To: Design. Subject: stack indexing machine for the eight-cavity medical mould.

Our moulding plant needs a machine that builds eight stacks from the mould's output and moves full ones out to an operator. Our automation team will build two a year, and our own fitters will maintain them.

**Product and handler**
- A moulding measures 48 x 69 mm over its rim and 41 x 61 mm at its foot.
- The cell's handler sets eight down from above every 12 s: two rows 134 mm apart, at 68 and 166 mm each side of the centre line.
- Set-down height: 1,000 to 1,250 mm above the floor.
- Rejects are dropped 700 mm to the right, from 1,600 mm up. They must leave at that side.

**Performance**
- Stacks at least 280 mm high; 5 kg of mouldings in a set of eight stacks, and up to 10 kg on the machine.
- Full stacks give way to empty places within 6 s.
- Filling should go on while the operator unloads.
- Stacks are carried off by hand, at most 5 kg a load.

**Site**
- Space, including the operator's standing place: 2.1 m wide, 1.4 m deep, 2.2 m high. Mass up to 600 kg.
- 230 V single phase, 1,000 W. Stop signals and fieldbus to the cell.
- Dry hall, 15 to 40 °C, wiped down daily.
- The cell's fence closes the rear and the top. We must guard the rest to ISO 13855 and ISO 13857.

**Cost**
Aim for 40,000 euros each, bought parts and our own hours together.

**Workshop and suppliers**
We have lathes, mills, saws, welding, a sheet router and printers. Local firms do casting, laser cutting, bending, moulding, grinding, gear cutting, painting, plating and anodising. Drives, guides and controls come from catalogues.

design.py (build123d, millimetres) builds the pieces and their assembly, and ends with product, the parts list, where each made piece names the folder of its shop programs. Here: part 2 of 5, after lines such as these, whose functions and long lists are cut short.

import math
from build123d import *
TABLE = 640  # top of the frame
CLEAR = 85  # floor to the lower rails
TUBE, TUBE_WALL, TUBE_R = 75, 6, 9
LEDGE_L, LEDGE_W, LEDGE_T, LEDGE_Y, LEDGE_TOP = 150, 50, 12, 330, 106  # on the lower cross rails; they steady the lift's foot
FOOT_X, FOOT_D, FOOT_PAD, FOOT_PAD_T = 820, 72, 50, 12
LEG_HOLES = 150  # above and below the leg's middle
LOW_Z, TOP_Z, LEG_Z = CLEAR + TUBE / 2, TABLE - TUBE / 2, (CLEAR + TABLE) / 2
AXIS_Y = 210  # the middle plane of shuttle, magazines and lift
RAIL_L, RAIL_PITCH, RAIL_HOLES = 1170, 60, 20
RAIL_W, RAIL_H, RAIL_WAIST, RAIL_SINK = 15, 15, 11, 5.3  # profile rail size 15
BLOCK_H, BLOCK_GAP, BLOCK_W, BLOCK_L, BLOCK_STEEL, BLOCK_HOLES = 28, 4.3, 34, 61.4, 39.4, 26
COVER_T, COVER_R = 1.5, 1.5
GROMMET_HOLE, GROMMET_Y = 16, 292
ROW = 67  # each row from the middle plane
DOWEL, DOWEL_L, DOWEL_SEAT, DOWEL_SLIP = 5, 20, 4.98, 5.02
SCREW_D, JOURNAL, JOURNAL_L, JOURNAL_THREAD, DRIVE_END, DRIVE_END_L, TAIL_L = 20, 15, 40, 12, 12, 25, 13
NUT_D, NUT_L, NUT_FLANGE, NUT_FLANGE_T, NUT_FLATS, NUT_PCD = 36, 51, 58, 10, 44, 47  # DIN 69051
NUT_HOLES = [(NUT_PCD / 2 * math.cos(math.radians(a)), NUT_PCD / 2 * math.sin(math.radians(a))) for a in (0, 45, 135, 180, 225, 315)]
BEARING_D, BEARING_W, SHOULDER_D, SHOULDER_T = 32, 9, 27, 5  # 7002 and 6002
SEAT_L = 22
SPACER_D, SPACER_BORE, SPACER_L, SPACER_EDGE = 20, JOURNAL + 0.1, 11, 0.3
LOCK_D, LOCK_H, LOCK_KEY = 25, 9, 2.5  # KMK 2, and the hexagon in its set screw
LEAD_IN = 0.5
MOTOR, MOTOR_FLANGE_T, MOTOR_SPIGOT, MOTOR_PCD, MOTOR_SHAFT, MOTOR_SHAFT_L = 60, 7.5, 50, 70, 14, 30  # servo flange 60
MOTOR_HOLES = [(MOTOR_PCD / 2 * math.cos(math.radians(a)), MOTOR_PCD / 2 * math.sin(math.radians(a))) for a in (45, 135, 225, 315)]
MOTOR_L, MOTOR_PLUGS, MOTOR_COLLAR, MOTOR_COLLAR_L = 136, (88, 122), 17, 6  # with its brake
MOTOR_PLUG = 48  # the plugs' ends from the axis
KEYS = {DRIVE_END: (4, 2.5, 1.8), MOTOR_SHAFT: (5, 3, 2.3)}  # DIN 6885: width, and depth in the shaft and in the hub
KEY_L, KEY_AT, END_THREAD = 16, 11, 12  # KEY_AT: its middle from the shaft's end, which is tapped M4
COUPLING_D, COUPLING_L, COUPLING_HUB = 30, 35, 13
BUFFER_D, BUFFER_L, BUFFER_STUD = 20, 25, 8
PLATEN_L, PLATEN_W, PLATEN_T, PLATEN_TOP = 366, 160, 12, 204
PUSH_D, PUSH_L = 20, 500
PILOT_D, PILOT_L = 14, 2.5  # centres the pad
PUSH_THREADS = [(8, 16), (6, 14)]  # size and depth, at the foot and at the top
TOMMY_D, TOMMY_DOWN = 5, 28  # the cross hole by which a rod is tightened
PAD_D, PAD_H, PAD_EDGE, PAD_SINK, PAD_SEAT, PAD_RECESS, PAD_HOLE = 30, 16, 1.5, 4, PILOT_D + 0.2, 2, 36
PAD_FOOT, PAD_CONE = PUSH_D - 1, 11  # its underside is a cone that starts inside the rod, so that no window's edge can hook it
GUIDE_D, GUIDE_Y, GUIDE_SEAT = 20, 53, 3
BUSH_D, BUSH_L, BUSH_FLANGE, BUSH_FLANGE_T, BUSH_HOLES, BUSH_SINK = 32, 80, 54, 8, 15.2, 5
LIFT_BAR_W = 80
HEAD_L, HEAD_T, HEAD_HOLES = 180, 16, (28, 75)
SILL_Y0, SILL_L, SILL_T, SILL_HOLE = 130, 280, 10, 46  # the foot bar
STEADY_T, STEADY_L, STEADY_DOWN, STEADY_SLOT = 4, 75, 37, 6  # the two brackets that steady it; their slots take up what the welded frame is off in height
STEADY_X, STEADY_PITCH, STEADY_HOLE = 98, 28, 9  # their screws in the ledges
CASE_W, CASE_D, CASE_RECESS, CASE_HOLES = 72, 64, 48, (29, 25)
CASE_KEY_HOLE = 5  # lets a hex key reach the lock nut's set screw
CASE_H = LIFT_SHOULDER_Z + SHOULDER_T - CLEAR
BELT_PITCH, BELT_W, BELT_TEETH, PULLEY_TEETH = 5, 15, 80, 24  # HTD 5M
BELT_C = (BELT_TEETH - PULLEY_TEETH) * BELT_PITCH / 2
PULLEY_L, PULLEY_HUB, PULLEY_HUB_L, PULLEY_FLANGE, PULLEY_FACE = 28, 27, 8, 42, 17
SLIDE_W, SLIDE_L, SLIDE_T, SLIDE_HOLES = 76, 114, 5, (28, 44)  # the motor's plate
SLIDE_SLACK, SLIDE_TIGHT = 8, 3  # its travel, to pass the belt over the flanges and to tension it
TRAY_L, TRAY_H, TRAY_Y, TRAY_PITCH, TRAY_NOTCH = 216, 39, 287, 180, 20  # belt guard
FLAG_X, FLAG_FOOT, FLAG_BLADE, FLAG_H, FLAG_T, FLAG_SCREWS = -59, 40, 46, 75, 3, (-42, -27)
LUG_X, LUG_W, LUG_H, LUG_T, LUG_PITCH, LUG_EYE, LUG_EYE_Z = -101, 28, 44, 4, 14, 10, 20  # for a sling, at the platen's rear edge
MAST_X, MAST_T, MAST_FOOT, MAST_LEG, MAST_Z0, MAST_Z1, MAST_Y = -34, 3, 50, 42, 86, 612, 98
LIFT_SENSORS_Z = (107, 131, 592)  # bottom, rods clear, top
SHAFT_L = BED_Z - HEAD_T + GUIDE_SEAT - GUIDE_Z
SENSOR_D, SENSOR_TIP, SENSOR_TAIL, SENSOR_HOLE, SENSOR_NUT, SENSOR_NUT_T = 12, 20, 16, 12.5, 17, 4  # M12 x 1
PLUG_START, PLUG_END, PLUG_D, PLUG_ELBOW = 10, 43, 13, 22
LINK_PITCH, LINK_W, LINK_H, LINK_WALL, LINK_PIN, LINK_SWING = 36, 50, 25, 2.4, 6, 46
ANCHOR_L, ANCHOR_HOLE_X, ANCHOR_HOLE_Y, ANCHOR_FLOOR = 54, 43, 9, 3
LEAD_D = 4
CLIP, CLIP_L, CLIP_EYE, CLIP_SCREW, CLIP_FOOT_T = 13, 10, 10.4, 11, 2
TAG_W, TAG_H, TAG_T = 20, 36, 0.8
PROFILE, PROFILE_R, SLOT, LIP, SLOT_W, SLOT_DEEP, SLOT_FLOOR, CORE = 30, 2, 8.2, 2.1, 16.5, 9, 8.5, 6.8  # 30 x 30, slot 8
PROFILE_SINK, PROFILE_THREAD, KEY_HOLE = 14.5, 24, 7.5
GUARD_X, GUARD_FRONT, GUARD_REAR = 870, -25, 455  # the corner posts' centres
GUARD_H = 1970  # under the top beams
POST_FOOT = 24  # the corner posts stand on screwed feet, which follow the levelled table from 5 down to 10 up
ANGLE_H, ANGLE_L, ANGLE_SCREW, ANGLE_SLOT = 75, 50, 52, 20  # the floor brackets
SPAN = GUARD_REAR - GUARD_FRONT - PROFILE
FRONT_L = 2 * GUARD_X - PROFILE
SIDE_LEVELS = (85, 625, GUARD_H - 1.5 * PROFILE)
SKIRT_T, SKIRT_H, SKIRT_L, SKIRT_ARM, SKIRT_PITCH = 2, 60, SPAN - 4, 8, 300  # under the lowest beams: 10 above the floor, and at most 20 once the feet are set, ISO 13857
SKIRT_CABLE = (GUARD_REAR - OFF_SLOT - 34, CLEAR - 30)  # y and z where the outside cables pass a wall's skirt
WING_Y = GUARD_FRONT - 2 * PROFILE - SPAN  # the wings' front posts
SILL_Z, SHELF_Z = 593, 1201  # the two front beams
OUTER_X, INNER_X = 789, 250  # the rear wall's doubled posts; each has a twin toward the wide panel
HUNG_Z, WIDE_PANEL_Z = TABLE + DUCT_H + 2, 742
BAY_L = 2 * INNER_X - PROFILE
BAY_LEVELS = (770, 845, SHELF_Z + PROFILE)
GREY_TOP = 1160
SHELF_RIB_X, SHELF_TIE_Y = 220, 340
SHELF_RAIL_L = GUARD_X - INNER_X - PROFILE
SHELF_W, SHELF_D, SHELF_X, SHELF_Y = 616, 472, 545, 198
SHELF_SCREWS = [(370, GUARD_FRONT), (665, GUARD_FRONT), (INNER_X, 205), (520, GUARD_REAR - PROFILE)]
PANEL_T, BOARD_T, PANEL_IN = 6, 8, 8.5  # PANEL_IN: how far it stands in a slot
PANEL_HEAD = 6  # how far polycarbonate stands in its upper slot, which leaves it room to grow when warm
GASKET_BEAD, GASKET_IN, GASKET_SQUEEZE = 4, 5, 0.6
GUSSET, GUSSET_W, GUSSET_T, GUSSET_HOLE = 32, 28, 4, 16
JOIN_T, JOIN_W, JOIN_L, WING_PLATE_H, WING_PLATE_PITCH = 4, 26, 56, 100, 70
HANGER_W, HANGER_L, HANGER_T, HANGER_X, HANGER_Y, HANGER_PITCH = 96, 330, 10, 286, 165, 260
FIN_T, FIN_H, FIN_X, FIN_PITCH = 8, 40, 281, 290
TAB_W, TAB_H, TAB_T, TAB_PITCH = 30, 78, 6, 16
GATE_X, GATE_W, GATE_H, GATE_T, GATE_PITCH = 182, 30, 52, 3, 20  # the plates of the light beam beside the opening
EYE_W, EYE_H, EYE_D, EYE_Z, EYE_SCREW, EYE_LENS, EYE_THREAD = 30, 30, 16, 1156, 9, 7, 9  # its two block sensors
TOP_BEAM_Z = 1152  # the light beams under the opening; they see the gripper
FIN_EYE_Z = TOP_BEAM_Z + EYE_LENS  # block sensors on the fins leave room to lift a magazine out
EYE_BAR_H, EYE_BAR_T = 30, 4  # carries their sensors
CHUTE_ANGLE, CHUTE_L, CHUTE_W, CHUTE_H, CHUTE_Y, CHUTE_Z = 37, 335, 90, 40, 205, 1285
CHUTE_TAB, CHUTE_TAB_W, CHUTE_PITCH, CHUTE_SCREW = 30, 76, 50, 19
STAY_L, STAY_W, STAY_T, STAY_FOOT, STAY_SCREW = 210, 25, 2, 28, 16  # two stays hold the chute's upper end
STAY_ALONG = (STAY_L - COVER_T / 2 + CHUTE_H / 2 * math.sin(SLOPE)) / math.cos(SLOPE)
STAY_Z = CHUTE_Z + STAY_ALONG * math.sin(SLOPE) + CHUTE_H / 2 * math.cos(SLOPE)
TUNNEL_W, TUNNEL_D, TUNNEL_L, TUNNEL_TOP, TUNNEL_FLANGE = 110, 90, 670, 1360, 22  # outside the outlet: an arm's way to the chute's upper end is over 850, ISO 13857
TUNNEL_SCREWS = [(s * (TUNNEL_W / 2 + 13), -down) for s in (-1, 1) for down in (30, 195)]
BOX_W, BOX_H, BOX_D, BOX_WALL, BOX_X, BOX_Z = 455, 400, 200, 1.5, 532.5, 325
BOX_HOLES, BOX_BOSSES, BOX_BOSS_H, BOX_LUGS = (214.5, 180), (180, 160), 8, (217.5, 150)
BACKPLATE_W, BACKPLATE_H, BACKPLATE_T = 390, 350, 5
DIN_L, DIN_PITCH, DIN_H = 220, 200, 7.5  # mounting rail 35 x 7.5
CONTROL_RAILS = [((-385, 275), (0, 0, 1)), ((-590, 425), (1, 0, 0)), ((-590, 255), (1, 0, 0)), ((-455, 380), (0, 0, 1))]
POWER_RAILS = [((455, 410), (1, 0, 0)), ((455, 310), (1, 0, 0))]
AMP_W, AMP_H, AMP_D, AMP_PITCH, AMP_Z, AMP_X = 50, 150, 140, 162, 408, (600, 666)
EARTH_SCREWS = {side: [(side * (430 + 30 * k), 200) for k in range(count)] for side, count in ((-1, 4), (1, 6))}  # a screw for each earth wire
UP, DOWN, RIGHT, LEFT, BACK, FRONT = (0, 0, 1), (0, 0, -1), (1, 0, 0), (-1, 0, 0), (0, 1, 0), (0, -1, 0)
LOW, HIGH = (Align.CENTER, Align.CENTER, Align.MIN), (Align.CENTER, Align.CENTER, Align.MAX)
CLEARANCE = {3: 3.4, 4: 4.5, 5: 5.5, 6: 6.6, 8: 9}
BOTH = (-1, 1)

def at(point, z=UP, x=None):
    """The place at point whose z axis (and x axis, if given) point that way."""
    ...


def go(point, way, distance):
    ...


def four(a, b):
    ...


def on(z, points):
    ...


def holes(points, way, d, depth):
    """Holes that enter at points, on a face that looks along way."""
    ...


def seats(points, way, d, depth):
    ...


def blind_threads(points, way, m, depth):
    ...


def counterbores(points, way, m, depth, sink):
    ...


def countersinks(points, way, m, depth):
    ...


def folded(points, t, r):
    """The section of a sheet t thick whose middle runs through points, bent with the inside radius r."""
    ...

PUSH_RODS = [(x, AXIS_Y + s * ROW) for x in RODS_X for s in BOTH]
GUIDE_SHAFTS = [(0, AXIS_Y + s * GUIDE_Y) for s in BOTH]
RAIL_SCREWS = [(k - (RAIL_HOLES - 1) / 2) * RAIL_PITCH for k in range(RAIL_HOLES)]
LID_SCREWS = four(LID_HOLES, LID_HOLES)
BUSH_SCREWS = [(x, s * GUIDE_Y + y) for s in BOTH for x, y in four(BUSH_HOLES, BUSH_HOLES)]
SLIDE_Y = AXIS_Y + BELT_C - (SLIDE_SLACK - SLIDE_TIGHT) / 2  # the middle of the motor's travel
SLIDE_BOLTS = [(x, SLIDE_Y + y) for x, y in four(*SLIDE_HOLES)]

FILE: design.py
SILL_MID = CLEAR - SILL_T / 2  # the height of the screws in the foot bar's edges
STEADY_SCREWS_Y, TRAY_SCREWS_Y = [LEDGE_Y + s * STEADY_PITCH / 2 for s in BOTH], [TRAY_Y + s * TRAY_PITCH / 2 for s in BOTH]
CASE_BOLTS = [(x, AXIS_Y + y) for x, y in four(*CASE_HOLES)]


def make_platen():
    with BuildPart() as part:
        with BuildSketch():
            RectangleRounded(PLATEN_L, PLATEN_W, 2)
        extrude(amount=-PLATEN_T)
        seats([(0, 0, 0)], UP, NUT_D, PLATEN_T)
        seats([(0, s * GUIDE_Y, 0) for s in BOTH], UP, BUSH_D, PLATEN_T)
        holes(on(0, NUT_HOLES), UP, 6, PLATEN_T)
        holes(on(0, BUSH_SCREWS), UP, 5, PLATEN_T)
        holes([(x, y - AXIS_Y, 0) for x, y in PUSH_RODS], UP, 8, PLATEN_T)
        blind_threads([(x, -PLATEN_W / 2, -PLATEN_T / 2) for x in FLAG_SCREWS], FRONT, 4, 10)
        blind_threads([(LUG_X + s * LUG_PITCH / 2, PLATEN_W / 2, -PLATEN_T / 2) for s in BOTH], BACK, 4, 10)
    return part.part


def make_head_bar():
    with BuildPart() as part:
        with BuildSketch():
            RectangleRounded(LIFT_BAR_W, HEAD_L, 4)
        extrude(amount=HEAD_T)
        seats([(0, 0, 0)], DOWN, BEARING_D, HEAD_T)
        seats([(0, s * GUIDE_Y, 0) for s in BOTH], DOWN, GUIDE_D, GUIDE_SEAT)
        holes([(0, s * GUIDE_Y, 0) for s in BOTH], DOWN, CLEARANCE[8], HEAD_T)
        holes(on(0, four(*HEAD_HOLES)), DOWN, 8, HEAD_T)
    return part.part


def make_foot_bar():
    """It hangs on the guide shafts. Its top lies on z = 0, and y runs from the base's front."""
    with BuildPart() as part:
        with Locations((0, SILL_Y0, 0)):
            Box(LIFT_BAR_W, SILL_L, SILL_T, align=(Align.CENTER, Align.MIN, Align.MAX))
        holes([(0, AXIS_Y, 0)], UP, SILL_HOLE, SILL_T)
        with BuildSketch():
            with Locations((0, SLIDE_Y)):
                SlotCenterToCenter(SLIDE_SLACK + SLIDE_TIGHT, SILL_HOLE, rotation=90)
        extrude(amount=-SILL_T, mode=Mode.SUBTRACT)
        seats(on(0, GUIDE_SHAFTS), UP, GUIDE_D, GUIDE_SEAT)
        holes(on(0, GUIDE_SHAFTS), UP, CLEARANCE[8], SILL_T)
        holes(on(0, CASE_BOLTS), UP, CLEARANCE[6], SILL_T)
        holes(on(0, SLIDE_BOLTS), UP, 6, SILL_T)
        for s in BOTH:
            for m, places in ((5, STEADY_SCREWS_Y), (4, TRAY_SCREWS_Y)):
                blind_threads([(s * LIFT_BAR_W / 2, y, -SILL_T / 2) for y in places], (s, 0, 0), m, 9)
    return part.part


def make_steady_bracket():
    """Its upright lies against the foot bar on x = 0, and its arm on the ledge on z = 0."""
    t = STEADY_T
    with BuildPart() as part:
        with BuildSketch(Plane.XZ):
            add(folded([(t / 2, -STEADY_DOWN), (t / 2, t / 2), (STEADY_L, t / 2)], t, t))
        extrude(amount=LEDGE_W / 2, both=True)
        with BuildSketch(Plane.YZ):
            with Locations(*[(s * STEADY_PITCH / 2, SILL_MID - LEDGE_TOP) for s in BOTH]):
                SlotCenterToCenter(STEADY_SLOT, CLEARANCE[5], rotation=90)
        extrude(amount=t, mode=Mode.SUBTRACT)
        holes([(STEADY_X - LIFT_BAR_W / 2, s * STEADY_PITCH / 2, t) for s in BOTH], UP, STEADY_HOLE, t)
    return part.part


CASE_RECESS_H = CASE_H - SHOULDER_T - SEAT_L
CASE_KEY_Z = CASE_H - SHOULDER_T - 2 * BEARING_W - SPACER_L - LOCK_H / 2


def make_lift_bearing_housing():
    with BuildPart() as part:
        with BuildSketch():
            RectangleRounded(CASE_W, CASE_D, 3)
        extrude(amount=CASE_H)
        holes([(0, 0, 0)], DOWN, SHOULDER_D, CASE_H)
        holes([(0, 0, 0)], DOWN, CASE_RECESS, CASE_RECESS_H)
        seats([(0, 0, CASE_RECESS_H)], DOWN, BEARING_D, SEAT_L)
        blind_threads(on(CASE_RECESS_H, LID_SCREWS), DOWN, 3, 8)
        blind_threads(on(0, four(*CASE_HOLES)), DOWN, 6, 15)
        holes([(CASE_W / 2, 0, CASE_KEY_Z)], RIGHT, CASE_KEY_HOLE, CASE_W / 2)
    return part.part


def make_motor_plate():
    with BuildPart() as part:
        with BuildSketch():
            RectangleRounded(SLIDE_W, SLIDE_L, 4)
            with Locations(*four(*SLIDE_HOLES)):  # slots tension the belt
                SlotCenterToCenter(SLIDE_SLACK + SLIDE_TIGHT, CLEARANCE[6], rotation=90, mode=Mode.SUBTRACT)
        extrude(amount=SLIDE_T)
        holes([(0, 0, SLIDE_T)], UP, MOTOR_SPIGOT + 0.2, SLIDE_T)
        holes(on(SLIDE_T, MOTOR_HOLES), UP, 5, SLIDE_T)
    return part.part


def make_push_rod():
    with BuildPart() as part:
        Cylinder(PUSH_D / 2, PUSH_L - PILOT_L, align=LOW)
        Cylinder(PILOT_D / 2, PUSH_L, align=LOW)
        chamfer([rim for rim in part.edges().filter_by(GeomType.CIRCLE) if rim.radius > PILOT_D / 2 + 1 or rim.arc_center.Z > PUSH_L - 1], LEAD_IN)
        blind_threads([(0, 0, 0)], DOWN, *PUSH_THREADS[0])
        blind_threads([(0, 0, PUSH_L)], UP, *PUSH_THREADS[1])
        holes([(PUSH_D / 2, 0, PUSH_L - TOMMY_DOWN)], RIGHT, TOMMY_D, PUSH_D)
    return part.part


def make_pad():
    with BuildPart() as part:
        with BuildSketch(Plane.XZ):
            r = PAD_D / 2
            Polygon((0, 0), (PAD_FOOT / 2, 0), (r, PAD_CONE), (r, PAD_H - PAD_EDGE), (r - PAD_EDGE, PAD_H), (0, PAD_H), align=None)
        revolve(axis=Axis.Z)
        holes([(0, 0, 0)], DOWN, PAD_SEAT, PAD_RECESS)
        counterbores([(0, 0, PAD_H)], UP, 6, PAD_H, PAD_SINK)
    return part.part


def make_flag():
    """Its foot lies against y = 0, and its top edge on z = 0."""
    t = FLAG_T
    with BuildPart() as part:
        with BuildSketch():
            add(folded([(t / 2, -FLAG_BLADE), (t / 2, -t / 2), (FLAG_FOOT, -t / 2)], t, t))
        extrude(amount=-FLAG_H)
        holes([(x - FLAG_X, 0, -PLATEN_T / 2) for x in FLAG_SCREWS], BACK, CLEARANCE[4], t)
    return part.part


def make_lifting_lug():
    """Its origin lies between its two screws."""
    with BuildPart() as part:
        with BuildSketch() as plan:
            with Locations((0, -PLATEN_T / 2)):
                Rectangle(LUG_W, LUG_H, align=(Align.CENTER, Align.MIN))
            fillet(plan.vertices().group_by(Axis.Y)[-1], 6)
        extrude(amount=LUG_T)
        holes([(s * LUG_PITCH / 2, 0, LUG_T) for s in BOTH], UP, CLEARANCE[4], LUG_T)
        holes([(0, LUG_EYE_Z + PLATEN_T / 2, LUG_T)], UP, LUG_EYE, LUG_T)
    return part.part


def make_sensor_mast():
    t = MAST_T
    with BuildPart() as part:
        with BuildSketch():
            add(folded([(0, MAST_LEG), (0, t / 2), (MAST_FOOT, t / 2)], t, t))
        extrude(amount=MAST_Z1 - MAST_Z0)
        holes([(t / 2, MAST_Y - TUBE, z - MAST_Z0) for z in LIFT_SENSORS_Z], RIGHT, SENSOR_HOLE, t)
        holes([(-MAST_X, t, LEG_Z + s * LEG_HOLES - MAST_Z0) for s in BOTH], BACK, CLEARANCE[5], t)
    return part.part


def make_belt_guard():
    """Its floor's top lies on z = 0. It is screwed to the foot bar's edges, and notched round the two brackets."""
    t, w = COVER_T, (LIFT_BAR_W + COVER_T) / 2
    with BuildPart() as part:
        with BuildSketch(Plane.XZ):
            add(folded([(-w, TRAY_H), (-w, -t / 2), (w, -t / 2), (w, TRAY_H)], t, COVER_R))
        extrude(amount=TRAY_L / 2, both=True)
        with BuildSketch(Plane.YZ):
            with Locations((LEDGE_Y - TRAY_Y, TRAY_H)):
                RectangleRounded(LEDGE_W + 6, 2 * TRAY_NOTCH, 2)
        extrude(amount=LIFT_BAR_W, both=True, mode=Mode.SUBTRACT)
        holes([(w + t / 2, y - TRAY_Y, TRAY_H - SILL_T / 2) for y in TRAY_SCREWS_Y], RIGHT, CLEARANCE[4], 2 * w + t)
    return part.part


# ================================================================ guard: profiles along z, from 0
def profile_outline():
    """The corners of the slotted section, each with its radius."""
    h, under = PROFILE / 2, PROFILE / 2 - LIP
    floor = h - SLOT_DEEP
    half = [(SLOT / 2, h), (SLOT / 2, under), (SLOT_W / 2, under), (SLOT_W / 2, floor + (SLOT_W - SLOT_FLOOR) / 2), (SLOT_FLOOR / 2, floor)]
    side, corners = [(h, h, PROFILE_R)] + [(u, v, 0) for u, v in half] + [(-u, v, 0) for u, v in half[::-1]], []
    for _ in range(4):
        corners += side
        side = [(-v, u, r) for u, v, r in side]
    return corners


def profile(length, tapped=(), bolted=(), keyed=()):
    """tapped: the ends (0, 1) whose core takes an M8 screw; bolted: (z, side) of each screw that passes through, its head sunk in that side;
    keyed: z of each hole through which a key reaches a screw whose head rides in the far slot."""
    with BuildPart() as part:
        with BuildSketch() as section:
            Polygon(*[(u, v) for u, v, _ in profile_outline()], align=None)
            fillet([v for v in section.vertices() if min(abs(v.X), abs(v.Y)) > PROFILE / 2 - 0.1], PROFILE_R)
            Circle(CORE / 2, mode=Mode.SUBTRACT)
        extrude(amount=length)
        for end in tapped:
            holes([(0, 0, end * length)], UP if end else DOWN, 8, PROFILE_THREAD)
        for z, way in bolted:
            holes([go((0, 0, z), way, PROFILE / 2)], way, CLEARANCE[8], PROFILE)
            holes([go((0, 0, z), way, PROFILE / 2)], way, PROFILE_SINK, SLOT_DEEP)
        for z in keyed:
            holes([(PROFILE / 2, 0, z)], RIGHT, KEY_HOLE, PROFILE)
    return part.part


REAR_POSTS_X = [s * x for s in BOTH for x in (GUARD_X, OUTER_X, OUTER_X - PROFILE, INNER_X + PROFILE, INNER_X)]
SHELF_RIBS_X = [s * x for s in BOTH for x in (SHELF_RIB_X, INNER_X)]
PROFILES = {
    "corner_post": (GUARD_H - POST_FOOT, (0, 1), [(z - POST_FOOT, RIGHT) for z in SIDE_LEVELS]),
    "wing_tie": (GUARD_FRONT - WING_Y + PROFILE, (), []),
    "side_beam": (SPAN, (0, 1), []),
    "front_beam": (FRONT_L, (), []),
    "front_top_beam": (FRONT_L + 2 * PROFILE, (), [(GUARD_X + PROFILE / 2 + s * GUARD_X, RIGHT) for s in BOTH]),
    "rear_top_beam": (FRONT_L + 2 * PROFILE, (), [(GUARD_X + PROFILE / 2 + x, RIGHT) for x in REAR_POSTS_X]),
    "wall_post": (GUARD_H - TABLE, (1,), []),
    "hung_post": (GUARD_H - HUNG_Z, (1,), []),
    "bay_post": (GUARD_H - TABLE, (1,), [(z - TABLE, RIGHT) for z in BAY_LEVELS] + [(SHELF_Z - TABLE, way) for way in (FRONT, BACK)]),
    "bay_beam": (BAY_L, (0, 1), []),
    "shelf_beam": (FRONT_L, (), [], [FRONT_L / 2 + x for x in SHELF_RIBS_X]),
    "shelf_rib": (SPAN, (0, 1), [(SHELF_TIE_Y - GUARD_FRONT - PROFILE / 2, RIGHT)]),
    "shelf_tie": (2 * SHELF_RIB_X - PROFILE, (0, 1), []),
    "shelf_rail": (SHELF_RAIL_L, (), [(x - INNER_X - PROFILE / 2, RIGHT) for x in (INNER_X + PROFILE, OUTER_X)]),
}


def make_corner_post():
    return profile(*PROFILES["corner_post"])


def make_wing_tie():
    return profile(*PROFILES["wing_tie"])


def make_side_beam():
    return profile(*PROFILES["side_beam"])


def make_front_beam():
    return profile(*PROFILES["front_beam"])


def make_front_top_beam():
    return profile(*PROFILES["front_top_beam"])


def make_rear_top_beam():
    return profile(*PROFILES["rear_top_beam"])


def make_wall_post():
    return profile(*PROFILES["wall_post"])


def make_hung_post():
    return profile(*PROFILES["hung_post"])


def make_bay_post():
    return profile(*PROFILES["bay_post"])


def make_bay_beam():
    return profile(*PROFILES["bay_beam"])


def make_shelf_beam():
    return profile(*PROFILES["shelf_beam"])


def make_shelf_rib():
    return profile(*PROFILES["shelf_rib"])


def make_shelf_tie():
    return profile(*PROFILES["shelf_tie"])


def make_shelf_rail():
    return profile(*PROFILES["shelf_rail"])


# The opening that each panel fills: width, lower and upper edge, and whether a slot takes these edges.
OPENINGS = {
    "side": (SPAN, SIDE_LEVELS[1] + PROFILE / 2, SIDE_LEVELS[2] - PROFILE / 2, True, True),
    "wing": (SPAN, SIDE_LEVELS[0] + PROFILE / 2, SIDE_LEVELS[1] - PROFILE / 2, True, True),
    "narrow": (GUARD_X - OUTER_X - PROFILE, TABLE, GUARD_H, False, True),
    "wide": (OUTER_X - INNER_X - 3 * PROFILE, WIDE_PANEL_Z, GUARD_H, False, True),
    "bay": (BAY_L, BAY_LEVELS[2] + PROFILE / 2, GUARD_H, True, True),
    "grey": (BAY_L, BAY_LEVELS[1] + PROFILE / 2, GREY_TOP, True, False),
    "strip": (BAY_L, BAY_LEVELS[0] + PROFILE / 2, BAY_LEVELS[1] - PROFILE / 2, True, True),
    "kick": (BAY_L, TABLE, BAY_LEVELS[0] - PROFILE / 2, False, True),
}


def panel(opening, t=PANEL_T):
    """Its origin is the middle of the opening's lower edge, on its outer face. It stands on the floor of its lower slot."""
    w, z0, z1, below, above = OPENINGS[opening]
    low, high = -SLOT_DEEP * below, (PANEL_HEAD if t == PANEL_T else PANEL_IN) * above
    with BuildPart() as part:
        with Locations((0, low, 0)):
            Box(w + 2 * PANEL_IN, z1 - z0 + high - low, t, align=(Align.CENTER, Align.MIN, Align.MIN))
    return part.part


def make_side_panel():
    return panel("side")


def make_chute_panel():
    x, y = (GUARD_FRONT + GUARD_REAR) / 2 - CHUTE_Y, CHUTE_Z - OPENINGS["side"][1]
    with BuildPart() as part:
        add(panel("side"))
        with BuildSketch():
            with Locations((x, y - 6)):
                RectangleRounded(CHUTE_W + 12, CHUTE_H + 25, 5, align=(Align.CENTER, Align.MIN))
        extrude(amount=PANEL_T, mode=Mode.SUBTRACT)
        holes([(x + s * CHUTE_PITCH / 2, y - CHUTE_SCREW, 0) for s in BOTH], DOWN, CLEARANCE[5], PANEL_T)
        holes([(x + s * (CHUTE_W / 2 + STAY_SCREW), y + STAY_Z - CHUTE_Z, 0) for s in BOTH], DOWN, CLEARANCE[5], PANEL_T)
        holes([(x + u, y + TUNNEL_TOP + v - CHUTE_Z, 0) for u, v in TUNNEL_SCREWS], DOWN, CLEARANCE[5], PANEL_T)
    return part.part


def make_wing_panel():
    return panel("wing")


def make_narrow_panel():
    return panel("narrow")


def make_wide_panel():
    return panel("wide")


def make_bay_panel():
    return panel("bay")


def make_grey_board():
    return panel("grey", BOARD_T)


def make_strip_board():
    return panel("strip", BOARD_T)


def make_kick_board():
    return panel("kick", BOARD_T)


def make_shelf_panel():
    """As it lies on the right; the left one is turned over."""
    with BuildPart() as part:
        with BuildSketch():
            RectangleRounded(SHELF_W, SHELF_D, 3)
        extrude(amount=PANEL_T)
        holes([(x - SHELF_X, y - SHELF_Y, PANEL_T) for x, y in SHELF_SCREWS], UP, 7, PANEL_T)
    return part.part


def flat_plate(w, h, t, points, d, r=2):
    with BuildPart() as part:
        with BuildSketch():
            RectangleRounded(w, h, r)
        extrude(amount=t)
        holes(on(t, points), UP, d, t)
    return part.part


def make_joining_plate():
    return flat_plate(JOIN_L, JOIN_W, JOIN_T, [(s * PROFILE / 2, 0) for s in BOTH], CLEARANCE[6])


def make_wing_plate():
    return flat_plate(JOIN_L, WING_PLATE_H, JOIN_T, four(PROFILE / 2, WING_PLATE_PITCH / 2), CLEARANCE[6])


def make_hanger_plate():
    """As it lies on the right; the left one is turned end for end."""
    with BuildPart() as part:
        Box(HANGER_W, HANGER_L, HANGER_T, align=HIGH)
        holes([(INNER_X - HANGER_X, s * HANGER_PITCH / 2, 0) for s in BOTH], UP, CLEARANCE[6], HANGER_T)
        countersinks([(FIN_X - HANGER_X, s * FIN_PITCH / 2, 0) for s in BOTH], UP, 4, HANGER_T)
    return part.part


FIN_TOP = SHELF_Z - PROFILE / 2 - HANGER_T


def make_sensor_fin():
    with BuildPart() as part:
        Box(FIN_T, HANGER_L, FIN_H, align=HIGH)
        holes([(FIN_T / 2, AXIS_Y + s * ROW - HANGER_Y, TOP_BEAM_Z - FIN_TOP) for s in BOTH], RIGHT, SENSOR_HOLE, FIN_T)
        holes([(FIN_T / 2, AXIS_Y + y + dy - HANGER_Y, FIN_EYE_Z + EYE_SCREW - FIN_TOP) for y, dy in four(ROW, GATE_PITCH / 2)], RIGHT, CLEARANCE[3], FIN_T)
        blind_threads([(0, s * FIN_PITCH / 2, 0) for s in BOTH], UP, 4, 12)
    return part.part


def make_sensor_tab():
    """Its origin lies between its two screws."""
    with BuildPart() as part:
        with Locations((0, PROFILE / 2, 0)):
            Box(TAB_W, TAB_H, TAB_T, align=(Align.CENTER, Align.MAX, Align.MIN))
        holes([(s * TAB_PITCH / 2, 0, TAB_T) for s in BOTH], UP, CLEARANCE[6], TAB_T)
        holes([(0, TOP_BEAM_Z - SHELF_Z, TAB_T)], UP, SENSOR_HOLE, TAB_T)
    return part.part


def make_sensor_plate():
    """Its origin is its screw in the slot."""
    with BuildPart() as part:
        with BuildSketch():
            with Locations((0, PROFILE / 2 - 5)):
                RectangleRounded(GATE_W, GATE_H, 2, align=(Align.CENTER, Align.MAX))
        extrude(amount=GATE_T)
        holes([(0, 0, GATE_T)], UP, CLEARANCE[6], GATE_T)
        holes([(s * GATE_PITCH / 2, EYE_Z + EYE_SCREW - SHELF_Z, GATE_T) for s in BOTH], UP, CLEARANCE[3], GATE_T)
    return part.part


def make_sensor_bar():
    """From the front corner post to the rear wall, in the machine's x and y as it lies on the right; the left one is turned over."""
    t, x, y = EYE_BAR_T, GUARD_X - PROFILE / 2, GUARD_REAR - PROFILE / 2
    with BuildPart() as part:
        with BuildSketch():
            add(folded([(x - t / 2, GUARD_FRONT - PROFILE / 2), (x - t / 2, y - t / 2), (OUTER_X - PROFILE / 2, y - t / 2)], t, t))
        extrude(amount=EYE_BAR_H / 2, both=True)
        holes([(x, GUARD_FRONT, 0)], RIGHT, CLEARANCE[6], t)
        holes([(OUTER_X, y, 0)], BACK, CLEARANCE[6], t)
        holes([(x, AXIS_Y + s * ROW + u, v) for s in BOTH for u, v in four(GATE_PITCH / 2, EYE_SCREW)], RIGHT, 3, t)
    return part.part


def make_floor_skirt():
    """Its arm lies under a lowest beam on z = 0, with its screws on x = 0. It has a cable hole near each end, so that it fits either wall."""
    t, x, y = SKIRT_T, PROFILE / 2, SKIRT_CABLE[0] - (GUARD_FRONT + GUARD_REAR) / 2
    with BuildPart() as part:
        with BuildSketch(Plane.XZ):
            add(folded([(t / 2 - x, -SKIRT_H), (t / 2 - x, -t / 2), (SKIRT_ARM, -t / 2)], t, t))
        extrude(amount=SKIRT_L / 2, both=True)
        holes([(0, s * SKIRT_PITCH / 2, 0) for s in BOTH], UP, CLEARANCE[6], t)
        holes([(-x, s * y, SKIRT_CABLE[1] - SIDE_LEVELS[0] + x) for s in BOTH], LEFT, GROMMET_HOLE, t)
    return part.part


def make_reject_chute():
    """Its floor runs down along +x; the origin lies in the sheet's middle, where the tab turns down."""
    t, w, drop = COVER_T, (CHUTE_W - COVER_T) / 2, math.radians(90 - CHUTE_ANGLE)
    down, out = (math.cos(drop), 0, -math.sin(drop)), (math.sin(drop), 0, math.cos(drop))
    with BuildPart() as part:
        with BuildSketch(Plane.YZ.offset(-CHUTE_L)):
            add(folded([(-w, CHUTE_H), (-w, 0), (w, 0), (w, CHUTE_H)], t, COVER_R))
        extrude(amount=CHUTE_L - 5)
        with BuildSketch(Plane.XZ):
            add(folded([(-10, 0), (0, 0), (CHUTE_TAB * down[0], CHUTE_TAB * down[2])], t, COVER_R))
        extrude(amount=CHUTE_TAB_W / 2, both=True)
        with Locations(*[at(go((0, s * CHUTE_PITCH / 2, 0), down, CHUTE_SCREW), out, BACK) for s in BOTH]):
            Cylinder(CLEARANCE[5] / 2, 2 * t, mode=Mode.SUBTRACT)
        holes([(-STAY_ALONG, CHUTE_W / 2, CHUTE_H / 2)], BACK, CLEARANCE[5], CHUTE_W)
    return part.part


def make_chute_stay():
    """Its foot lies against the panel on x = 0, and its arm against the chute on y = 0."""
    t = STAY_T
    with BuildPart() as part:
        with BuildSketch():
            add(folded([(-STAY_L - STAY_W / 2, t / 2), (-t / 2, t / 2), (-t / 2, STAY_FOOT)], t, t))
        extrude(amount=STAY_W / 2, both=True)
        fillet(part.edges().filter_by(Axis.Y).group_by(Axis.X)[0], 5)
        holes([(-STAY_L, t, 0)], BACK, CLEARANCE[5], t)
        holes([(0, STAY_SCREW, 0)], RIGHT, CLEARANCE[5], t)
    return part.part


def make_reject_tunnel():
    """Its flanges lie against the panel on x = 0, and its roof on z = 0."""
    t, w, x = COVER_T, (TUNNEL_W + COVER_T) / 2, TUNNEL_D + COVER_T / 2
    with BuildPart() as part:
        with BuildSketch(Plane.XY.offset(-TUNNEL_L)):
            add(folded([(t / 2, -w - TUNNEL_FLANGE), (t / 2, -w), (x, -w), (x, w), (t / 2, w), (t / 2, w + TUNNEL_FLANGE)], t, COVER_R))
        extrude(amount=TUNNEL_L - 5)
        with BuildSketch(Plane.XZ):
            add(folded([(x, -10), (x, 0), (t, 0)], t, COVER_R))
        extrude(amount=TUNNEL_W / 2 - 3.5, both=True)
        holes([(0, y, z) for y, z in TUNNEL_SCREWS], LEFT, CLEARANCE[5], t)
    return part.part


# ================================================================ mounting plates: x and y as the machine's x and z, the face toward -z
def rail_screws(rails):
    return [(x + s * way[0] * DIN_PITCH / 2, z + s * way[2] * DIN_PITCH / 2) for (x, z), way in rails for s in BOTH]


AMP_SCREWS = [(x, AMP_Z + s * AMP_PITCH / 2) for x in AMP_X for s in BOTH]

def mounting_plate(side, points):
    with BuildPart() as part:
        add(flat_plate(BACKPLATE_W, BACKPLATE_H, BACKPLATE_T, four(*BOX_BOSSES), CLEARANCE[6], 4))
        holes([(x - side * BOX_X, z - BOX_Z, 0) for x, z in points], DOWN, 5, BACKPLATE_T)
    return part.part


def make_control_mounting_plate():
    return mounting_plate(-1, rail_screws(CONTROL_RAILS) + EARTH_SCREWS[-1])


def make_drive_mounting_plate():
    return mounting_plate(1, rail_screws(POWER_RAILS) + AMP_SCREWS + EARTH_SCREWS[1])


# ================================================================ bought: fasteners
# Every screw on the shuttle, the lift and their drives goes in with medium threadlocker.
SCREW_HEADS = {"Cap": {3: 5.5, 4: 7, 5: 8.5, 6: 10, 8: 13}, "Button": {3: 5.7, 4: 7.6, 5: 9.5, 6: 10.5, 8: 14}}
SCREW_KEYS = {"Cap": {3: 2.5, 4: 3, 5: 4, 6: 5, 8: 6}, "Button": {3: 2, 4: 2.5, 5: 3, 6: 4, 8: 5}, "Countersunk": {4: 2.5, 5: 3, 6: 4}, "Set": {6: 3, 8: 4}}
SCREW_STANDARDS = {"Cap": "ISO4762", "Button": "ISO7380", "Countersunk": "ISO10642", "Set": "ISO4026"}


def make_screw(kind, m, length):
    r, top = m / 2, {"Cap": m, "Button": 0.55 * m}.get(kind, 0)
    tip = min(0.12 * m, 0.6)
    with BuildPart() as part:
        with BuildSketch(Plane.XZ):
            with BuildLine():
                shank = [(0, top), (0, -length), (r - tip, -length), (r, tip - length)]
                if kind == "Cap":
                    head = SCREW_HEADS[kind][m] / 2
                    Polyline(*shank, (r, 0), (head, 0), (head, 0.9 * m), (0.9 * head, m), close=True)
                elif kind == "Button":
                    head = SCREW_HEADS[kind][m] / 2
                    Polyline((0.4 * m, top), *shank, (r, 0), (head, 0), (head, 0.15 * top))
                    RadiusArc((head, 0.15 * top), (0.4 * m, top), -m)
                elif kind == "Countersunk":
                    Polyline(*shank, (r, -0.62 * m), (1.12 * m, 0), close=True)
                else:
                    Polyline(*shank, (r, 0), close=True)
            make_face()
        revolve(axis=Axis.Z)
        with BuildSketch(Plane.XY.offset(top)):
            RegularPolygon(SCREW_KEYS[kind][m] / 2, 6, major_radius=False)
        extrude(amount=-m * (0.55 if kind == "Cap" else 0.4), mode=Mode.SUBTRACT)
    return part.part


def make_nut(m, flats, height):
    with BuildPart() as part:
        with BuildSketch():
            RegularPolygon(flats / 2, 6, major_radius=False)
            Circle(m / 2, mode=Mode.SUBTRACT)
        extrude(amount=height)
    return part.part


def make_ring(inside, outside, height):
    with BuildPart() as part:
        Cylinder(outside / 2, height, align=LOW)
        holes([(0, 0, 0)], DOWN, inside, height)
    return part.part


def make_dowel():
    with BuildPart() as part:
        Cylinder(DOWEL / 2, DOWEL_L, align=LOW)
        chamfer(part.edges().filter_by(GeomType.CIRCLE), LEAD_IN)
    return part.part


def make_key(d):
    """For a shaft of that diameter: it lies on z = 0, along x."""
    with BuildPart() as part:
        with BuildSketch():
            SlotOverall(KEY_L, KEYS[d][0])
        extrude(amount=KEYS[d][0])
    return part.part


def make_hammer_nut():
    """For slot 8: its shoulders bear on z = 0, and the groove runs along x."""
    length, width, under, bevel, neck = 16, 7.8, 4.2, 2.1, 1.6
    with BuildPart() as part:
        with BuildSketch(Plane.YZ):
            Polygon((-length / 2, 0), (-length / 2, bevel - under), (bevel - length / 2, -under), (length / 2 - bevel, -under), (length / 2, bevel - under), (length / 2, 0), align=None)
        extrude(amount=width / 2, both=True)
        with BuildSketch() as plan:  # two corners are round, so that it can turn one way
            Rectangle(width, length)
            fillet([v for v in plan.vertices() if v.X * v.Y > 0], width * 0.45)
        extrude(amount=-under, mode=Mode.INTERSECT)
        with BuildSketch() as rib:
            Rectangle(width, width)
            fillet([v for v in rib.vertices() if v.X * v.Y > 0], width * 0.45)
        extrude(amount=neck)
        Cylinder(3, 4 * under, mode=Mode.SUBTRACT)
    return part.part


def make_gusset():
    """Its legs lie on z = 0 and on x = 0."""
    with BuildPart() as part:
        with BuildSketch(Plane.XZ):
            Polygon((0, 0), (GUSSET, 0), (GUSSET, GUSSET_T), (GUSSET_T, GUSSET), (0, GUSSET), align=None)
        extrude(amount=GUSSET_W / 2, both=True)
        for way, along in ((UP, RIGHT), (RIGHT, UP)):
            with BuildSketch(Plane(go(go((0, 0, 0), way, GUSSET_T), along, GUSSET_HOLE - 2.5), along, way)):
                SlotCenterToCenter(6, 12.6)
            extrude(amount=GUSSET, mode=Mode.SUBTRACT)
            holes([go(go((0, 0, 0), way, GUSSET_T), along, GUSSET_HOLE)], way, CLEARANCE[6], GUSSET_T)
    return part.part


def make_gasket(opening):
    """A rubber wedge rolled in between panel and slot lip, with a bead on the profile."""
    w, z0, z1, below, _ = OPENINGS[opening]
    with BuildPart() as part:
        for grow, low, high in ((GASKET_IN, PANEL_T, SLOT + GASKET_SQUEEZE), (0, PANEL_T, SLOT + 3)):
            with BuildSketch(Plane.XY.offset(low)):
                with Locations((0, -grow * below)):
                    Rectangle(w + 2 * grow, z1 - z0 + grow * (1 + below), align=(Align.CENTER, Align.MIN))
                bottom = GASKET_BEAD * (opening != "wide")
                with Locations((0, bottom)):
                    Rectangle(w - 2 * GASKET_BEAD, z1 - z0 - GASKET_BEAD - bottom, align=(Align.CENTER, Align.MIN), mode=Mode.SUBTRACT)
            extrude(amount=high - low)
    return part.part


def make_slot_strip(length):
    with BuildPart() as part:
        with BuildSketch(Plane.YZ):
            h = SLOT / 2
            Polygon((-h, 0), (-h, -LIP), (-h - 0.4, -LIP), (0.4 - h, -3.6), (1 - h, -3.6), (1 - h, -1), (h - 1, -1), (h - 1, -3.6), (h - 0.4, -3.6), (h + 0.4, -LIP), (h, -LIP), (h, 0), align=None)
        extrude(amount=length / 2, both=True)
    return part.part


def make_levelling_foot():
    with BuildPart() as part:
        with BuildSketch(Plane.XZ):
            with BuildLine():
                Polyline((13, 15), (13, 19), (8, 19), (8, 119), (7, 120), (0, 120), (0, 0), (FOOT_D / 2, 0), (FOOT_D / 2, 7))
                RadiusArc((FOOT_D / 2, 7), (13, 15), -60)
            make_face()
        revolve(axis=Axis.Z)
        with BuildSketch(Plane.XY.offset(19)):
            RegularPolygon(9.5, 6, major_radius=False)
        extrude(amount=9)
    return part.part


def make_guard_foot():
    with BuildPart() as part:
        Cylinder(12.5, 6, align=LOW)
        fillet(part.edges().filter_by(GeomType.CIRCLE).sort_by(Axis.Z)[-1], 2)
        with BuildSketch():
            RegularPolygon(7, 6, major_radius=False)
        extrude(amount=12)
        Cylinder(4, 42, align=LOW)
    return part.part


def make_floor_bracket():
    """Its slotted leg lies on x = 0; the other takes a floor anchor."""
    t = GUSSET_T
    with BuildPart() as part:
        with BuildSketch(Plane.XZ):
            add(folded([(t / 2, ANGLE_H), (t / 2, t / 2), (ANGLE_L, t / 2)], t, t))
        extrude(amount=GUSSET_W / 2, both=True)
        with BuildSketch(Plane.YZ):
            with Locations((0, ANGLE_SCREW)):
                SlotCenterToCenter(ANGLE_SLOT, CLEARANCE[6], rotation=90)
        extrude(amount=t, mode=Mode.SUBTRACT)
        holes([(ANGLE_L - 15, 0, t)], UP, CLEARANCE[8], t)
    return part.part


def make_buffer():
    with BuildPart() as part:
        Cylinder(BUFFER_D / 2, BUFFER_L, align=LOW)
        fillet(part.edges().filter_by(GeomType.CIRCLE).sort_by(Axis.Z)[-1], 2)
        Cylinder(3, BUFFER_STUD, align=HIGH)
    return part.part


def make_grommet(t):
    r = GROMMET_HOLE / 2
    with BuildPart() as part:
        with BuildSketch(Plane.XZ):
            Polygon((5, -2), (r + 1.5, -2), (r + 1.5, 0), (r, 0), (r, t), (r + 1.5, t), (r + 1.5, t + 2), (5, t + 2), align=None)
        revolve(axis=Axis.Z)
    return part.part


# ================================================================ bought: guides and drive parts
def rail_section(play):
    w, n, h = RAIL_W / 2 + play, RAIL_WAIST / 2 + play, RAIL_H
    half = [(w, -play), (w, 0.45 * h), (n, 0.58 * h), (n, 0.68 * h), (w, 0.8 * h), (w, 0.95 * h + play), (w - 0.05 * h, h + play)]
    with BuildSketch(Plane.YZ) as section:
        Polygon(*half, *[(-y, z) for y, z in half[::-1]], align=None)
    return section.sketch


def make_rail():
    with BuildPart() as part:
        extrude(rail_section(0), amount=RAIL_L / 2, both=True)
        holes([(x, 0, RAIL_H) for x in RAIL_SCREWS], UP, CLEARANCE[4], RAIL_H)
        holes([(x, 0, RAIL_H) for x in RAIL_SCREWS], UP, 7.5, RAIL_SINK)
    return part.part


def make_rail_block():
    with BuildPart() as part:
        with Locations((0, 0, BLOCK_GAP)):
            Box(BLOCK_STEEL, BLOCK_W, BLOCK_H - BLOCK_GAP, align=LOW)
            Box(BLOCK_L - 3, BLOCK_W - 1, BLOCK_H - BLOCK_GAP - 1, align=LOW)  # the ball returns
            Box(BLOCK_L, BLOCK_W - 2, BLOCK_H - BLOCK_GAP - 2, align=LOW)  # the end seals
        extrude(rail_section(0.05), amount=BLOCK_L, both=True, mode=Mode.SUBTRACT)
        holes(on(BLOCK_H, four(BLOCK_HOLES / 2, BLOCK_HOLES / 2)), UP, 4, 5)
    return part.part


def shaft_end(d, z):
    """What is cut from a shaft that ends at z: the keyway, toward +x, and the tapped centre."""
    width, deep, _ = KEYS[d]
    with BuildPart() as part:
        with BuildSketch(Plane((d / 2 - deep, 0, z + KEY_AT), UP, RIGHT)):
            SlotOverall(KEY_L, width)
        extrude(amount=deep)
        with Locations((0, 0, z)):
            Cylinder(2, END_THREAD, align=LOW)
    return part.part


def make_ball_screw(length):
    """Its shoulder lies on z = 0, the fixed bearing's journal and the drive end below it."""
    r, j, b, end = SCREW_D / 2, JOURNAL / 2, DRIVE_END / 2, -JOURNAL_L - DRIVE_END_L
    run_out, groove = JOURNAL_THREAD - JOURNAL_L, length + BEARING_W
    with BuildPart() as part:
        with BuildSketch(Plane.XZ):
            Polygon((0, end), (b - 0.5, end), (b, end + 0.5), (b, -JOURNAL_L), (j, -JOURNAL_L), (j, run_out), (j - 0.7, run_out), (j - 0.7, run_out + 1.5), (j, run_out + 1.5), (j, 0),
                    (r - 1, 0), (r, 1), (r, length - 1), (r - 1, length), (j, length), (j, groove), (j - 0.35, groove), (j - 0.35, groove + 1.1), (j, groove + 1.1),
                    (j, length + TAIL_L - 0.5), (j - 0.5, length + TAIL_L), (0, length + TAIL_L), align=None)
        revolve(axis=Axis.Z)
        add(shaft_end(DRIVE_END, end), mode=Mode.SUBTRACT)
    return part.part


def make_ball_nut():
    """Its flange seats on z = 0, with the body above."""
    with BuildPart() as part:
        Cylinder(NUT_FLANGE / 2, NUT_FLANGE_T, align=HIGH)
        Box(NUT_FLANGE, NUT_FLATS, NUT_FLANGE_T, align=HIGH, mode=Mode.INTERSECT)
        holes(on(0, NUT_HOLES), UP, CLEARANCE[6], NUT_FLANGE_T)
        Cylinder(NUT_D / 2 - 0.01, NUT_L - NUT_FLANGE_T, align=LOW)
        chamfer(part.edges().filter_by(GeomType.CIRCLE).sort_by(Axis.Z)[-1], 0.8)
        holes([(0, 0, -NUT_FLANGE_T)], DOWN, SCREW_D + 0.4, NUT_L)
        holes([(0, 0, -NUT_FLANGE_T)], DOWN, 28, 1)  # the wipers' seats
        holes([(0, 0, NUT_L - NUT_FLANGE_T)], UP, 28, 1)
    return part.part


def make_inner_ring():
    with BuildPart() as part:
        add(make_ring(JOURNAL, 20.4, BEARING_W))
        with Locations((0, 0, BEARING_W / 2)):
            Torus(11.75, 2.4)  # the row of balls
    return part.part


def make_outer_ring():
    with BuildPart() as part:
        add(make_ring(20.6, BEARING_D, BEARING_W))
        with Locations((0, 0, BEARING_W / 2)):
            Torus(11.75, 2.45, mode=Mode.SUBTRACT)
        holes([(0, 0, 0)], DOWN, SHOULDER_D, 0.3)  # the seals lie a little inside the ring
        holes([(0, 0, BEARING_W)], UP, SHOULDER_D, 0.3)
    return part.part


def make_lock_nut():
    with BuildPart() as part:
        add(make_ring(JOURNAL, LOCK_D, LOCK_H))
        with PolarLocations(LOCK_D / 2, 4, 45):
            Box(4, 4, LOCK_H, align=LOW, mode=Mode.SUBTRACT)
        with BuildSketch(Plane(at((LOCK_D / 2, 0, LOCK_H / 2), RIGHT))):
            RegularPolygon(LOCK_KEY / 2, 6, major_radius=False)
        extrude(amount=-LOCK_KEY, mode=Mode.SUBTRACT)
    return part.part


def make_circlip():
    inner = 14.3 / 2
    with BuildPart() as part:
        with BuildSketch():
            with Locations((0, 0.44)):
                Circle(inner + 1.76)
            with Locations((-3.35, -0.6 * inner), (3.35, -0.6 * inner)):
                Rectangle(3.4, inner + 3.6, align=(Align.CENTER, Align.MAX))
            Circle(inner + 3.6, mode=Mode.INTERSECT)
            Circle(inner, mode=Mode.SUBTRACT)
            Rectangle(3.3, 15, align=(Align.CENTER, Align.MAX), mode=Mode.SUBTRACT)
            with Locations((-3.35, -8.4), (3.35, -8.4)):
                Circle(0.85, mode=Mode.SUBTRACT)
        extrude(amount=1)
    return part.part


def make_servo():
    """Its face lies on z = 0 and its body above; the power and the encoder plug look along +x."""
    with BuildPart() as part:
        with BuildSketch():
            RectangleRounded(MOTOR, MOTOR, 4)
        extrude(amount=MOTOR_L - 22)
        with Locations(*on(MOTOR_FLANGE_T, four(MOTOR / 2, MOTOR / 2))):  # corner reliefs for the screws
            Box(21, 21, MOTOR_L, align=LOW, mode=Mode.SUBTRACT)
        Cylinder(27, MOTOR_L, align=LOW)  # the encoder's cap
        Cylinder(MOTOR_SPIGOT / 2 - 0.01, 3, align=HIGH)
        holes(on(0, MOTOR_HOLES), DOWN, CLEARANCE[5], MOTOR_FLANGE_T)
        for z in MOTOR_PLUGS:
            with Locations((20, 0, z)):
                Box(16, 22, 20, align=(Align.MIN, Align.CENTER, Align.CENTER))
            with Locations(at((MOTOR_PLUG, 0, z), RIGHT)):
                Cylinder(7.5, MOTOR_PLUG - 30, align=HIGH)
        holes([(0, 0, -3)], DOWN, MOTOR_COLLAR + 0.1, 15)
        holes([(0, 0, 12)], DOWN, 32.2, MOTOR_L - 40)
    return part.part


def make_servo_rotor():
    with BuildPart() as part:
        Cylinder(MOTOR_SHAFT / 2, MOTOR_SHAFT_L, align=HIGH)
        chamfer(part.edges().filter_by(GeomType.CIRCLE).sort_by(Axis.Z)[0], LEAD_IN)
        with Locations((0, 0, -MOTOR_COLLAR_L)):
            Cylinder(MOTOR_COLLAR / 2, MOTOR_COLLAR_L + 13, align=LOW)
        with Locations((0, 0, 12.05)):
            Cylinder(16, MOTOR_L - 40.1, align=LOW)
        add(shaft_end(MOTOR_SHAFT, -MOTOR_SHAFT_L), mode=Mode.SUBTRACT)
    return part.part


def make_coupling():
    """Two slit hubs, each with its clamp screw and with a keyway toward -x, and a spider between them."""
    with BuildPart() as part:
        Cylinder(COUPLING_D / 2, COUPLING_L, align=LOW)
        with Locations((0, 0, COUPLING_L / 2)):
            Cylinder(COUPLING_D / 2, COUPLING_L - 2 * COUPLING_HUB, mode=Mode.SUBTRACT)
            Cylinder(COUPLING_D / 2 - 1, COUPLING_L - 2 * COUPLING_HUB)
        for z, way, d in ((0, DOWN, DRIVE_END), (COUPLING_L, UP, MOTOR_SHAFT)):
            seats([(0, 0, z)], way, d, COUPLING_HUB + 1)
            with Locations(at((0, 0, z), way)):
                Box(COUPLING_D, 1, COUPLING_HUB - 2, align=(Align.MIN, Align.CENTER, Align.MAX), mode=Mode.SUBTRACT)
                Box(d / 2 + KEYS[d][2], KEYS[d][0], COUPLING_HUB + 1, align=(Align.MAX, Align.CENTER, Align.MAX), mode=Mode.SUBTRACT)
            holes([(10.5, COUPLING_D / 2, z - 5 * way[2])], BACK, 6, 9)
    return part.part


def make_pulley(bore):
    """HTD 5M: the hub's end lies on z = 0, and its keyway toward +x."""
    outside, deep = PULLEY_TEETH * BELT_PITCH / math.pi - 1.15, 2.16
    with BuildSketch() as groove:
        Polygon((0.3, 1.63), (-deep, 1.53), (-deep, -1.53), (0.3, -1.63), align=None)
        fillet(groove.vertices().sort_by(Axis.X)[:2], 1.48)
    with BuildPart() as part:
        with BuildSketch(Plane.XY.offset(PULLEY_HUB_L)):
            Circle(outside / 2)
            with PolarLocations(outside / 2, PULLEY_TEETH, 180 / PULLEY_TEETH):
                add(groove.sketch, mode=Mode.SUBTRACT)
        extrude(amount=PULLEY_L - PULLEY_HUB_L)
        flange = (PULLEY_L - PULLEY_HUB_L - PULLEY_FACE) / 2
        with Locations((0, 0, PULLEY_HUB_L), (0, 0, PULLEY_L - flange)):
            Cylinder(PULLEY_FLANGE / 2, flange, align=LOW)
        Cylinder(PULLEY_HUB / 2, PULLEY_HUB_L, align=LOW)
        holes([(0, 0, 0)], DOWN, bore, PULLEY_L)
        Box(bore / 2 + KEYS[bore][2], KEYS[bore][0], PULLEY_L, align=(Align.MIN, Align.CENTER, Align.MIN), mode=Mode.SUBTRACT)
    return part.part


def make_belt():
    """Round its pulleys at the origin and at x = BELT_C."""
    r, land, outer = PULLEY_TEETH * BELT_PITCH / (2 * math.pi), 0.572, 1.168
    half = [(0.58, 1.942), (1.069, 1.608), (1.436, 0.969), (1.8, 0)]

    def along(s, h):
        turned, s = divmod(s, BELT_C + math.pi * r)
        a = (s - BELT_C) / r
        x, y = (s, r + h) if a < 0 else (BELT_C + (r + h) * math.sin(a), (r + h) * math.cos(a))
        return (BELT_C - x, -y) if turned else (x, y)

    tooth = [(-u, h) for u, h in half[::-1]] + half
    with BuildPart() as part:
        with BuildSketch():
            with Locations((BELT_C / 2, 0)):
                SlotCenterToCenter(BELT_C, 2 * (r + outer))
            Polygon(*[along((k + 0.5) * BELT_PITCH + u, -land - h) for k in range(BELT_TEETH) for u, h in tooth][::-1], align=None, mode=Mode.SUBTRACT)
        extrude(amount=BELT_W / 2, both=True)
    return part.part


def make_guide_shaft():
    with BuildPart() as part:
        Cylinder(GUIDE_D / 2 - 0.01, SHAFT_L, align=LOW)
        chamfer(part.edges().filter_by(GeomType.CIRCLE), LEAD_IN)
        holes([(0, 0, 0)], DOWN, 8, 22)
        holes([(0, 0, SHAFT_L)], UP, 8, 22)
    return part.part


def make_ball_bush():
    """Its flange seats on z = 0, with the sleeve below."""
    with BuildPart() as part:
        Cylinder(BUSH_D / 2 - 0.01, BUSH_L - BUSH_FLANGE_T, align=HIGH)
        chamfer(part.edges().filter_by(GeomType.CIRCLE).sort_by(Axis.Z)[0], LEAD_IN)
        Cylinder(BUSH_FLANGE / 2, BUSH_FLANGE_T, align=LOW)
        holes([(0, 0, BUSH_FLANGE_T)], UP, GUIDE_D + 0.04, BUSH_L)
        holes(on(BUSH_FLANGE_T, four(BUSH_HOLES, BUSH_HOLES)), UP, CLEARANCE[5], BUSH_FLANGE_T)
        holes(on(BUSH_FLANGE_T, four(BUSH_HOLES, BUSH_HOLES)), UP, 9, BUSH_SINK)
    return part.part


def chain_part(eyes, pins, x0, x1):
    """Side plates along x: outer ones with eyes at x = 0, inner ones with pins at x = LINK_PITCH, and a frame between x0 and x1."""
    with BuildPart() as part:
        for s in BOTH:
            if eyes:
                with BuildSketch(Plane.XZ.offset(s * LINK_W / 2)):
                    Circle(LINK_H / 2)
                    Rectangle(LINK_PITCH - LINK_H / 2 - 0.5, LINK_H, align=(Align.MIN, Align.CENTER))
                    Circle(LINK_PIN / 2 + 0.1, mode=Mode.SUBTRACT)
                extrude(amount=-s * LINK_WALL)
            if pins:
                with BuildSketch(Plane.XZ.offset(s * (LINK_W / 2 - LINK_WALL - 0.2))):
                    with Locations((LINK_PITCH, 0)):
                        Circle(LINK_H / 2)
                        Rectangle(LINK_PITCH - LINK_H / 2 - 0.5, LINK_H, align=(Align.MAX, Align.CENTER))
                extrude(amount=-s * LINK_WALL)
                with Locations(at((LINK_PITCH, s * LINK_W / 2, 0), (0, s, 0))):
                    Cylinder(LINK_PIN / 2, LINK_WALL + 1, align=HIGH)
        with Locations(((x0 + x1) / 2, 0, 0)):
            Box(x1 - x0, LINK_W, LINK_H)
            Box(x1 - x0, LINK_W - 4 * LINK_WALL - 0.4, LINK_H - 2 * ANCHOR_FLOOR, mode=Mode.SUBTRACT)
    return part.part


def make_chain_link():
    return chain_part(True, True, LINK_H / 2 + 0.5, LINK_PITCH - LINK_H / 2 - 0.5)


def chain_end(fixed):
    """An open trough, screwed down through its floor; the moving end lies upside down."""
    x0, x1, screw = (LINK_PITCH - ANCHOR_L, LINK_PITCH - LINK_H / 2 - 0.5, LINK_PITCH - ANCHOR_HOLE_X) if fixed else (LINK_H / 2 + 0.5, ANCHOR_L, ANCHOR_HOLE_X)
    way = UP if fixed else DOWN
    with BuildPart() as part:
        add(chain_part(not fixed, fixed, x0, x1))
        with Locations(at(((x0 + x1) / 2, 0, 0), way)):
            Box(x1 - x0, LINK_W - 4 * LINK_WALL - 0.4, LINK_H, align=LOW, mode=Mode.SUBTRACT)
        holes([(screw, s * ANCHOR_HOLE_Y, 0) for s in BOTH], way, CLEARANCE[4], LINK_H)
    return part.part


# ================================================================ bought: sensors and electrics
def make_sensor():
    """It looks along +z; its M12 socket is at the tail."""
    with BuildPart() as part:
        with Locations((0, 0, -SENSOR_TAIL)):
            Cylinder(SENSOR_D / 2, SENSOR_TAIL + SENSOR_TIP, align=LOW)
        chamfer(part.edges().filter_by(GeomType.CIRCLE), 0.5)
        holes([(0, 0, SENSOR_TIP)], UP, 9, 0.5)
    return part.part


def make_block_sensor(hole, deep):
    """Its face lies on z = 0, with the lens under its two screws."""
    with BuildPart() as part:
        with BuildSketch():
            RectangleRounded(EYE_W, EYE_H, 3)
        extrude(amount=-EYE_D)
        holes([(s * GATE_PITCH / 2, EYE_SCREW, 0) for s in BOTH], UP, hole, deep)
        holes([(0, -EYE_LENS, 0)], UP, 11, 0.8)
    return part.part


def make_sensor_plug():
    """In the sensor's coordinates; its lead leaves along +x."""
    with BuildPart() as part:
        with Locations((0, 0, -PLUG_START)):
            Cylinder(PLUG_D / 2 - 1, PLUG_END - PLUG_START - PLUG_D / 2, align=HIGH)
            Cylinder(7.2, 13, align=HIGH)
        with Locations((0, 0, PLUG_D / 2 - PLUG_END)):
            Sphere(PLUG_D / 2)
        with Locations(at((0, 0, PLUG_D / 2 - PLUG_END), RIGHT)):
            Cone(5.2, 3.2, PLUG_ELBOW, align=LOW)
        holes([(0, 0, -PLUG_START)], UP, SENSOR_D, SENSOR_TAIL - PLUG_START)
    return part.part


def make_cable_clip():
    """A self-adhesive saddle on z = 0, with its tie drawn round the leads along x."""
    with BuildPart() as part:
        Box(CLIP_L, CLIP, CLIP / 2, align=LOW)
        with Locations(at((0, 0, CLIP / 2), RIGHT)):
            Cylinder(CLIP / 2 - 0.2, CLIP_L)
            Cylinder(CLIP_EYE / 2, CLIP_L, mode=Mode.SUBTRACT)
    return part.part


def make_screwed_clip():
    """The same saddle, with a foot toward -y."""
    with BuildPart() as part:
        add(make_cable_clip())
        with Locations((0, -CLIP_SCREW, 0)):
            Box(CLIP_L, CLIP_L, CLIP_FOOT_T, align=LOW)
        holes([(0, -CLIP_SCREW, 0)], DOWN, CLEARANCE[3], CLIP_FOOT_T)
    return part.part


def make_cable_tag():
    """Its tie lies round a lead along z, and it hangs beside that lead, toward +x."""
    with BuildPart() as part:
        with Locations((0, LEAD_D / 2 + TAG_T, 0)):
            Box(TAG_W, TAG_T, TAG_H, align=(Align.MIN, Align.CENTER, Align.MAX))
        Cylinder(LEAD_D / 2 + 1, 3, align=HIGH)
        Cylinder(LEAD_D / 2, 3, align=HIGH, mode=Mode.SUBTRACT)
    return part.part
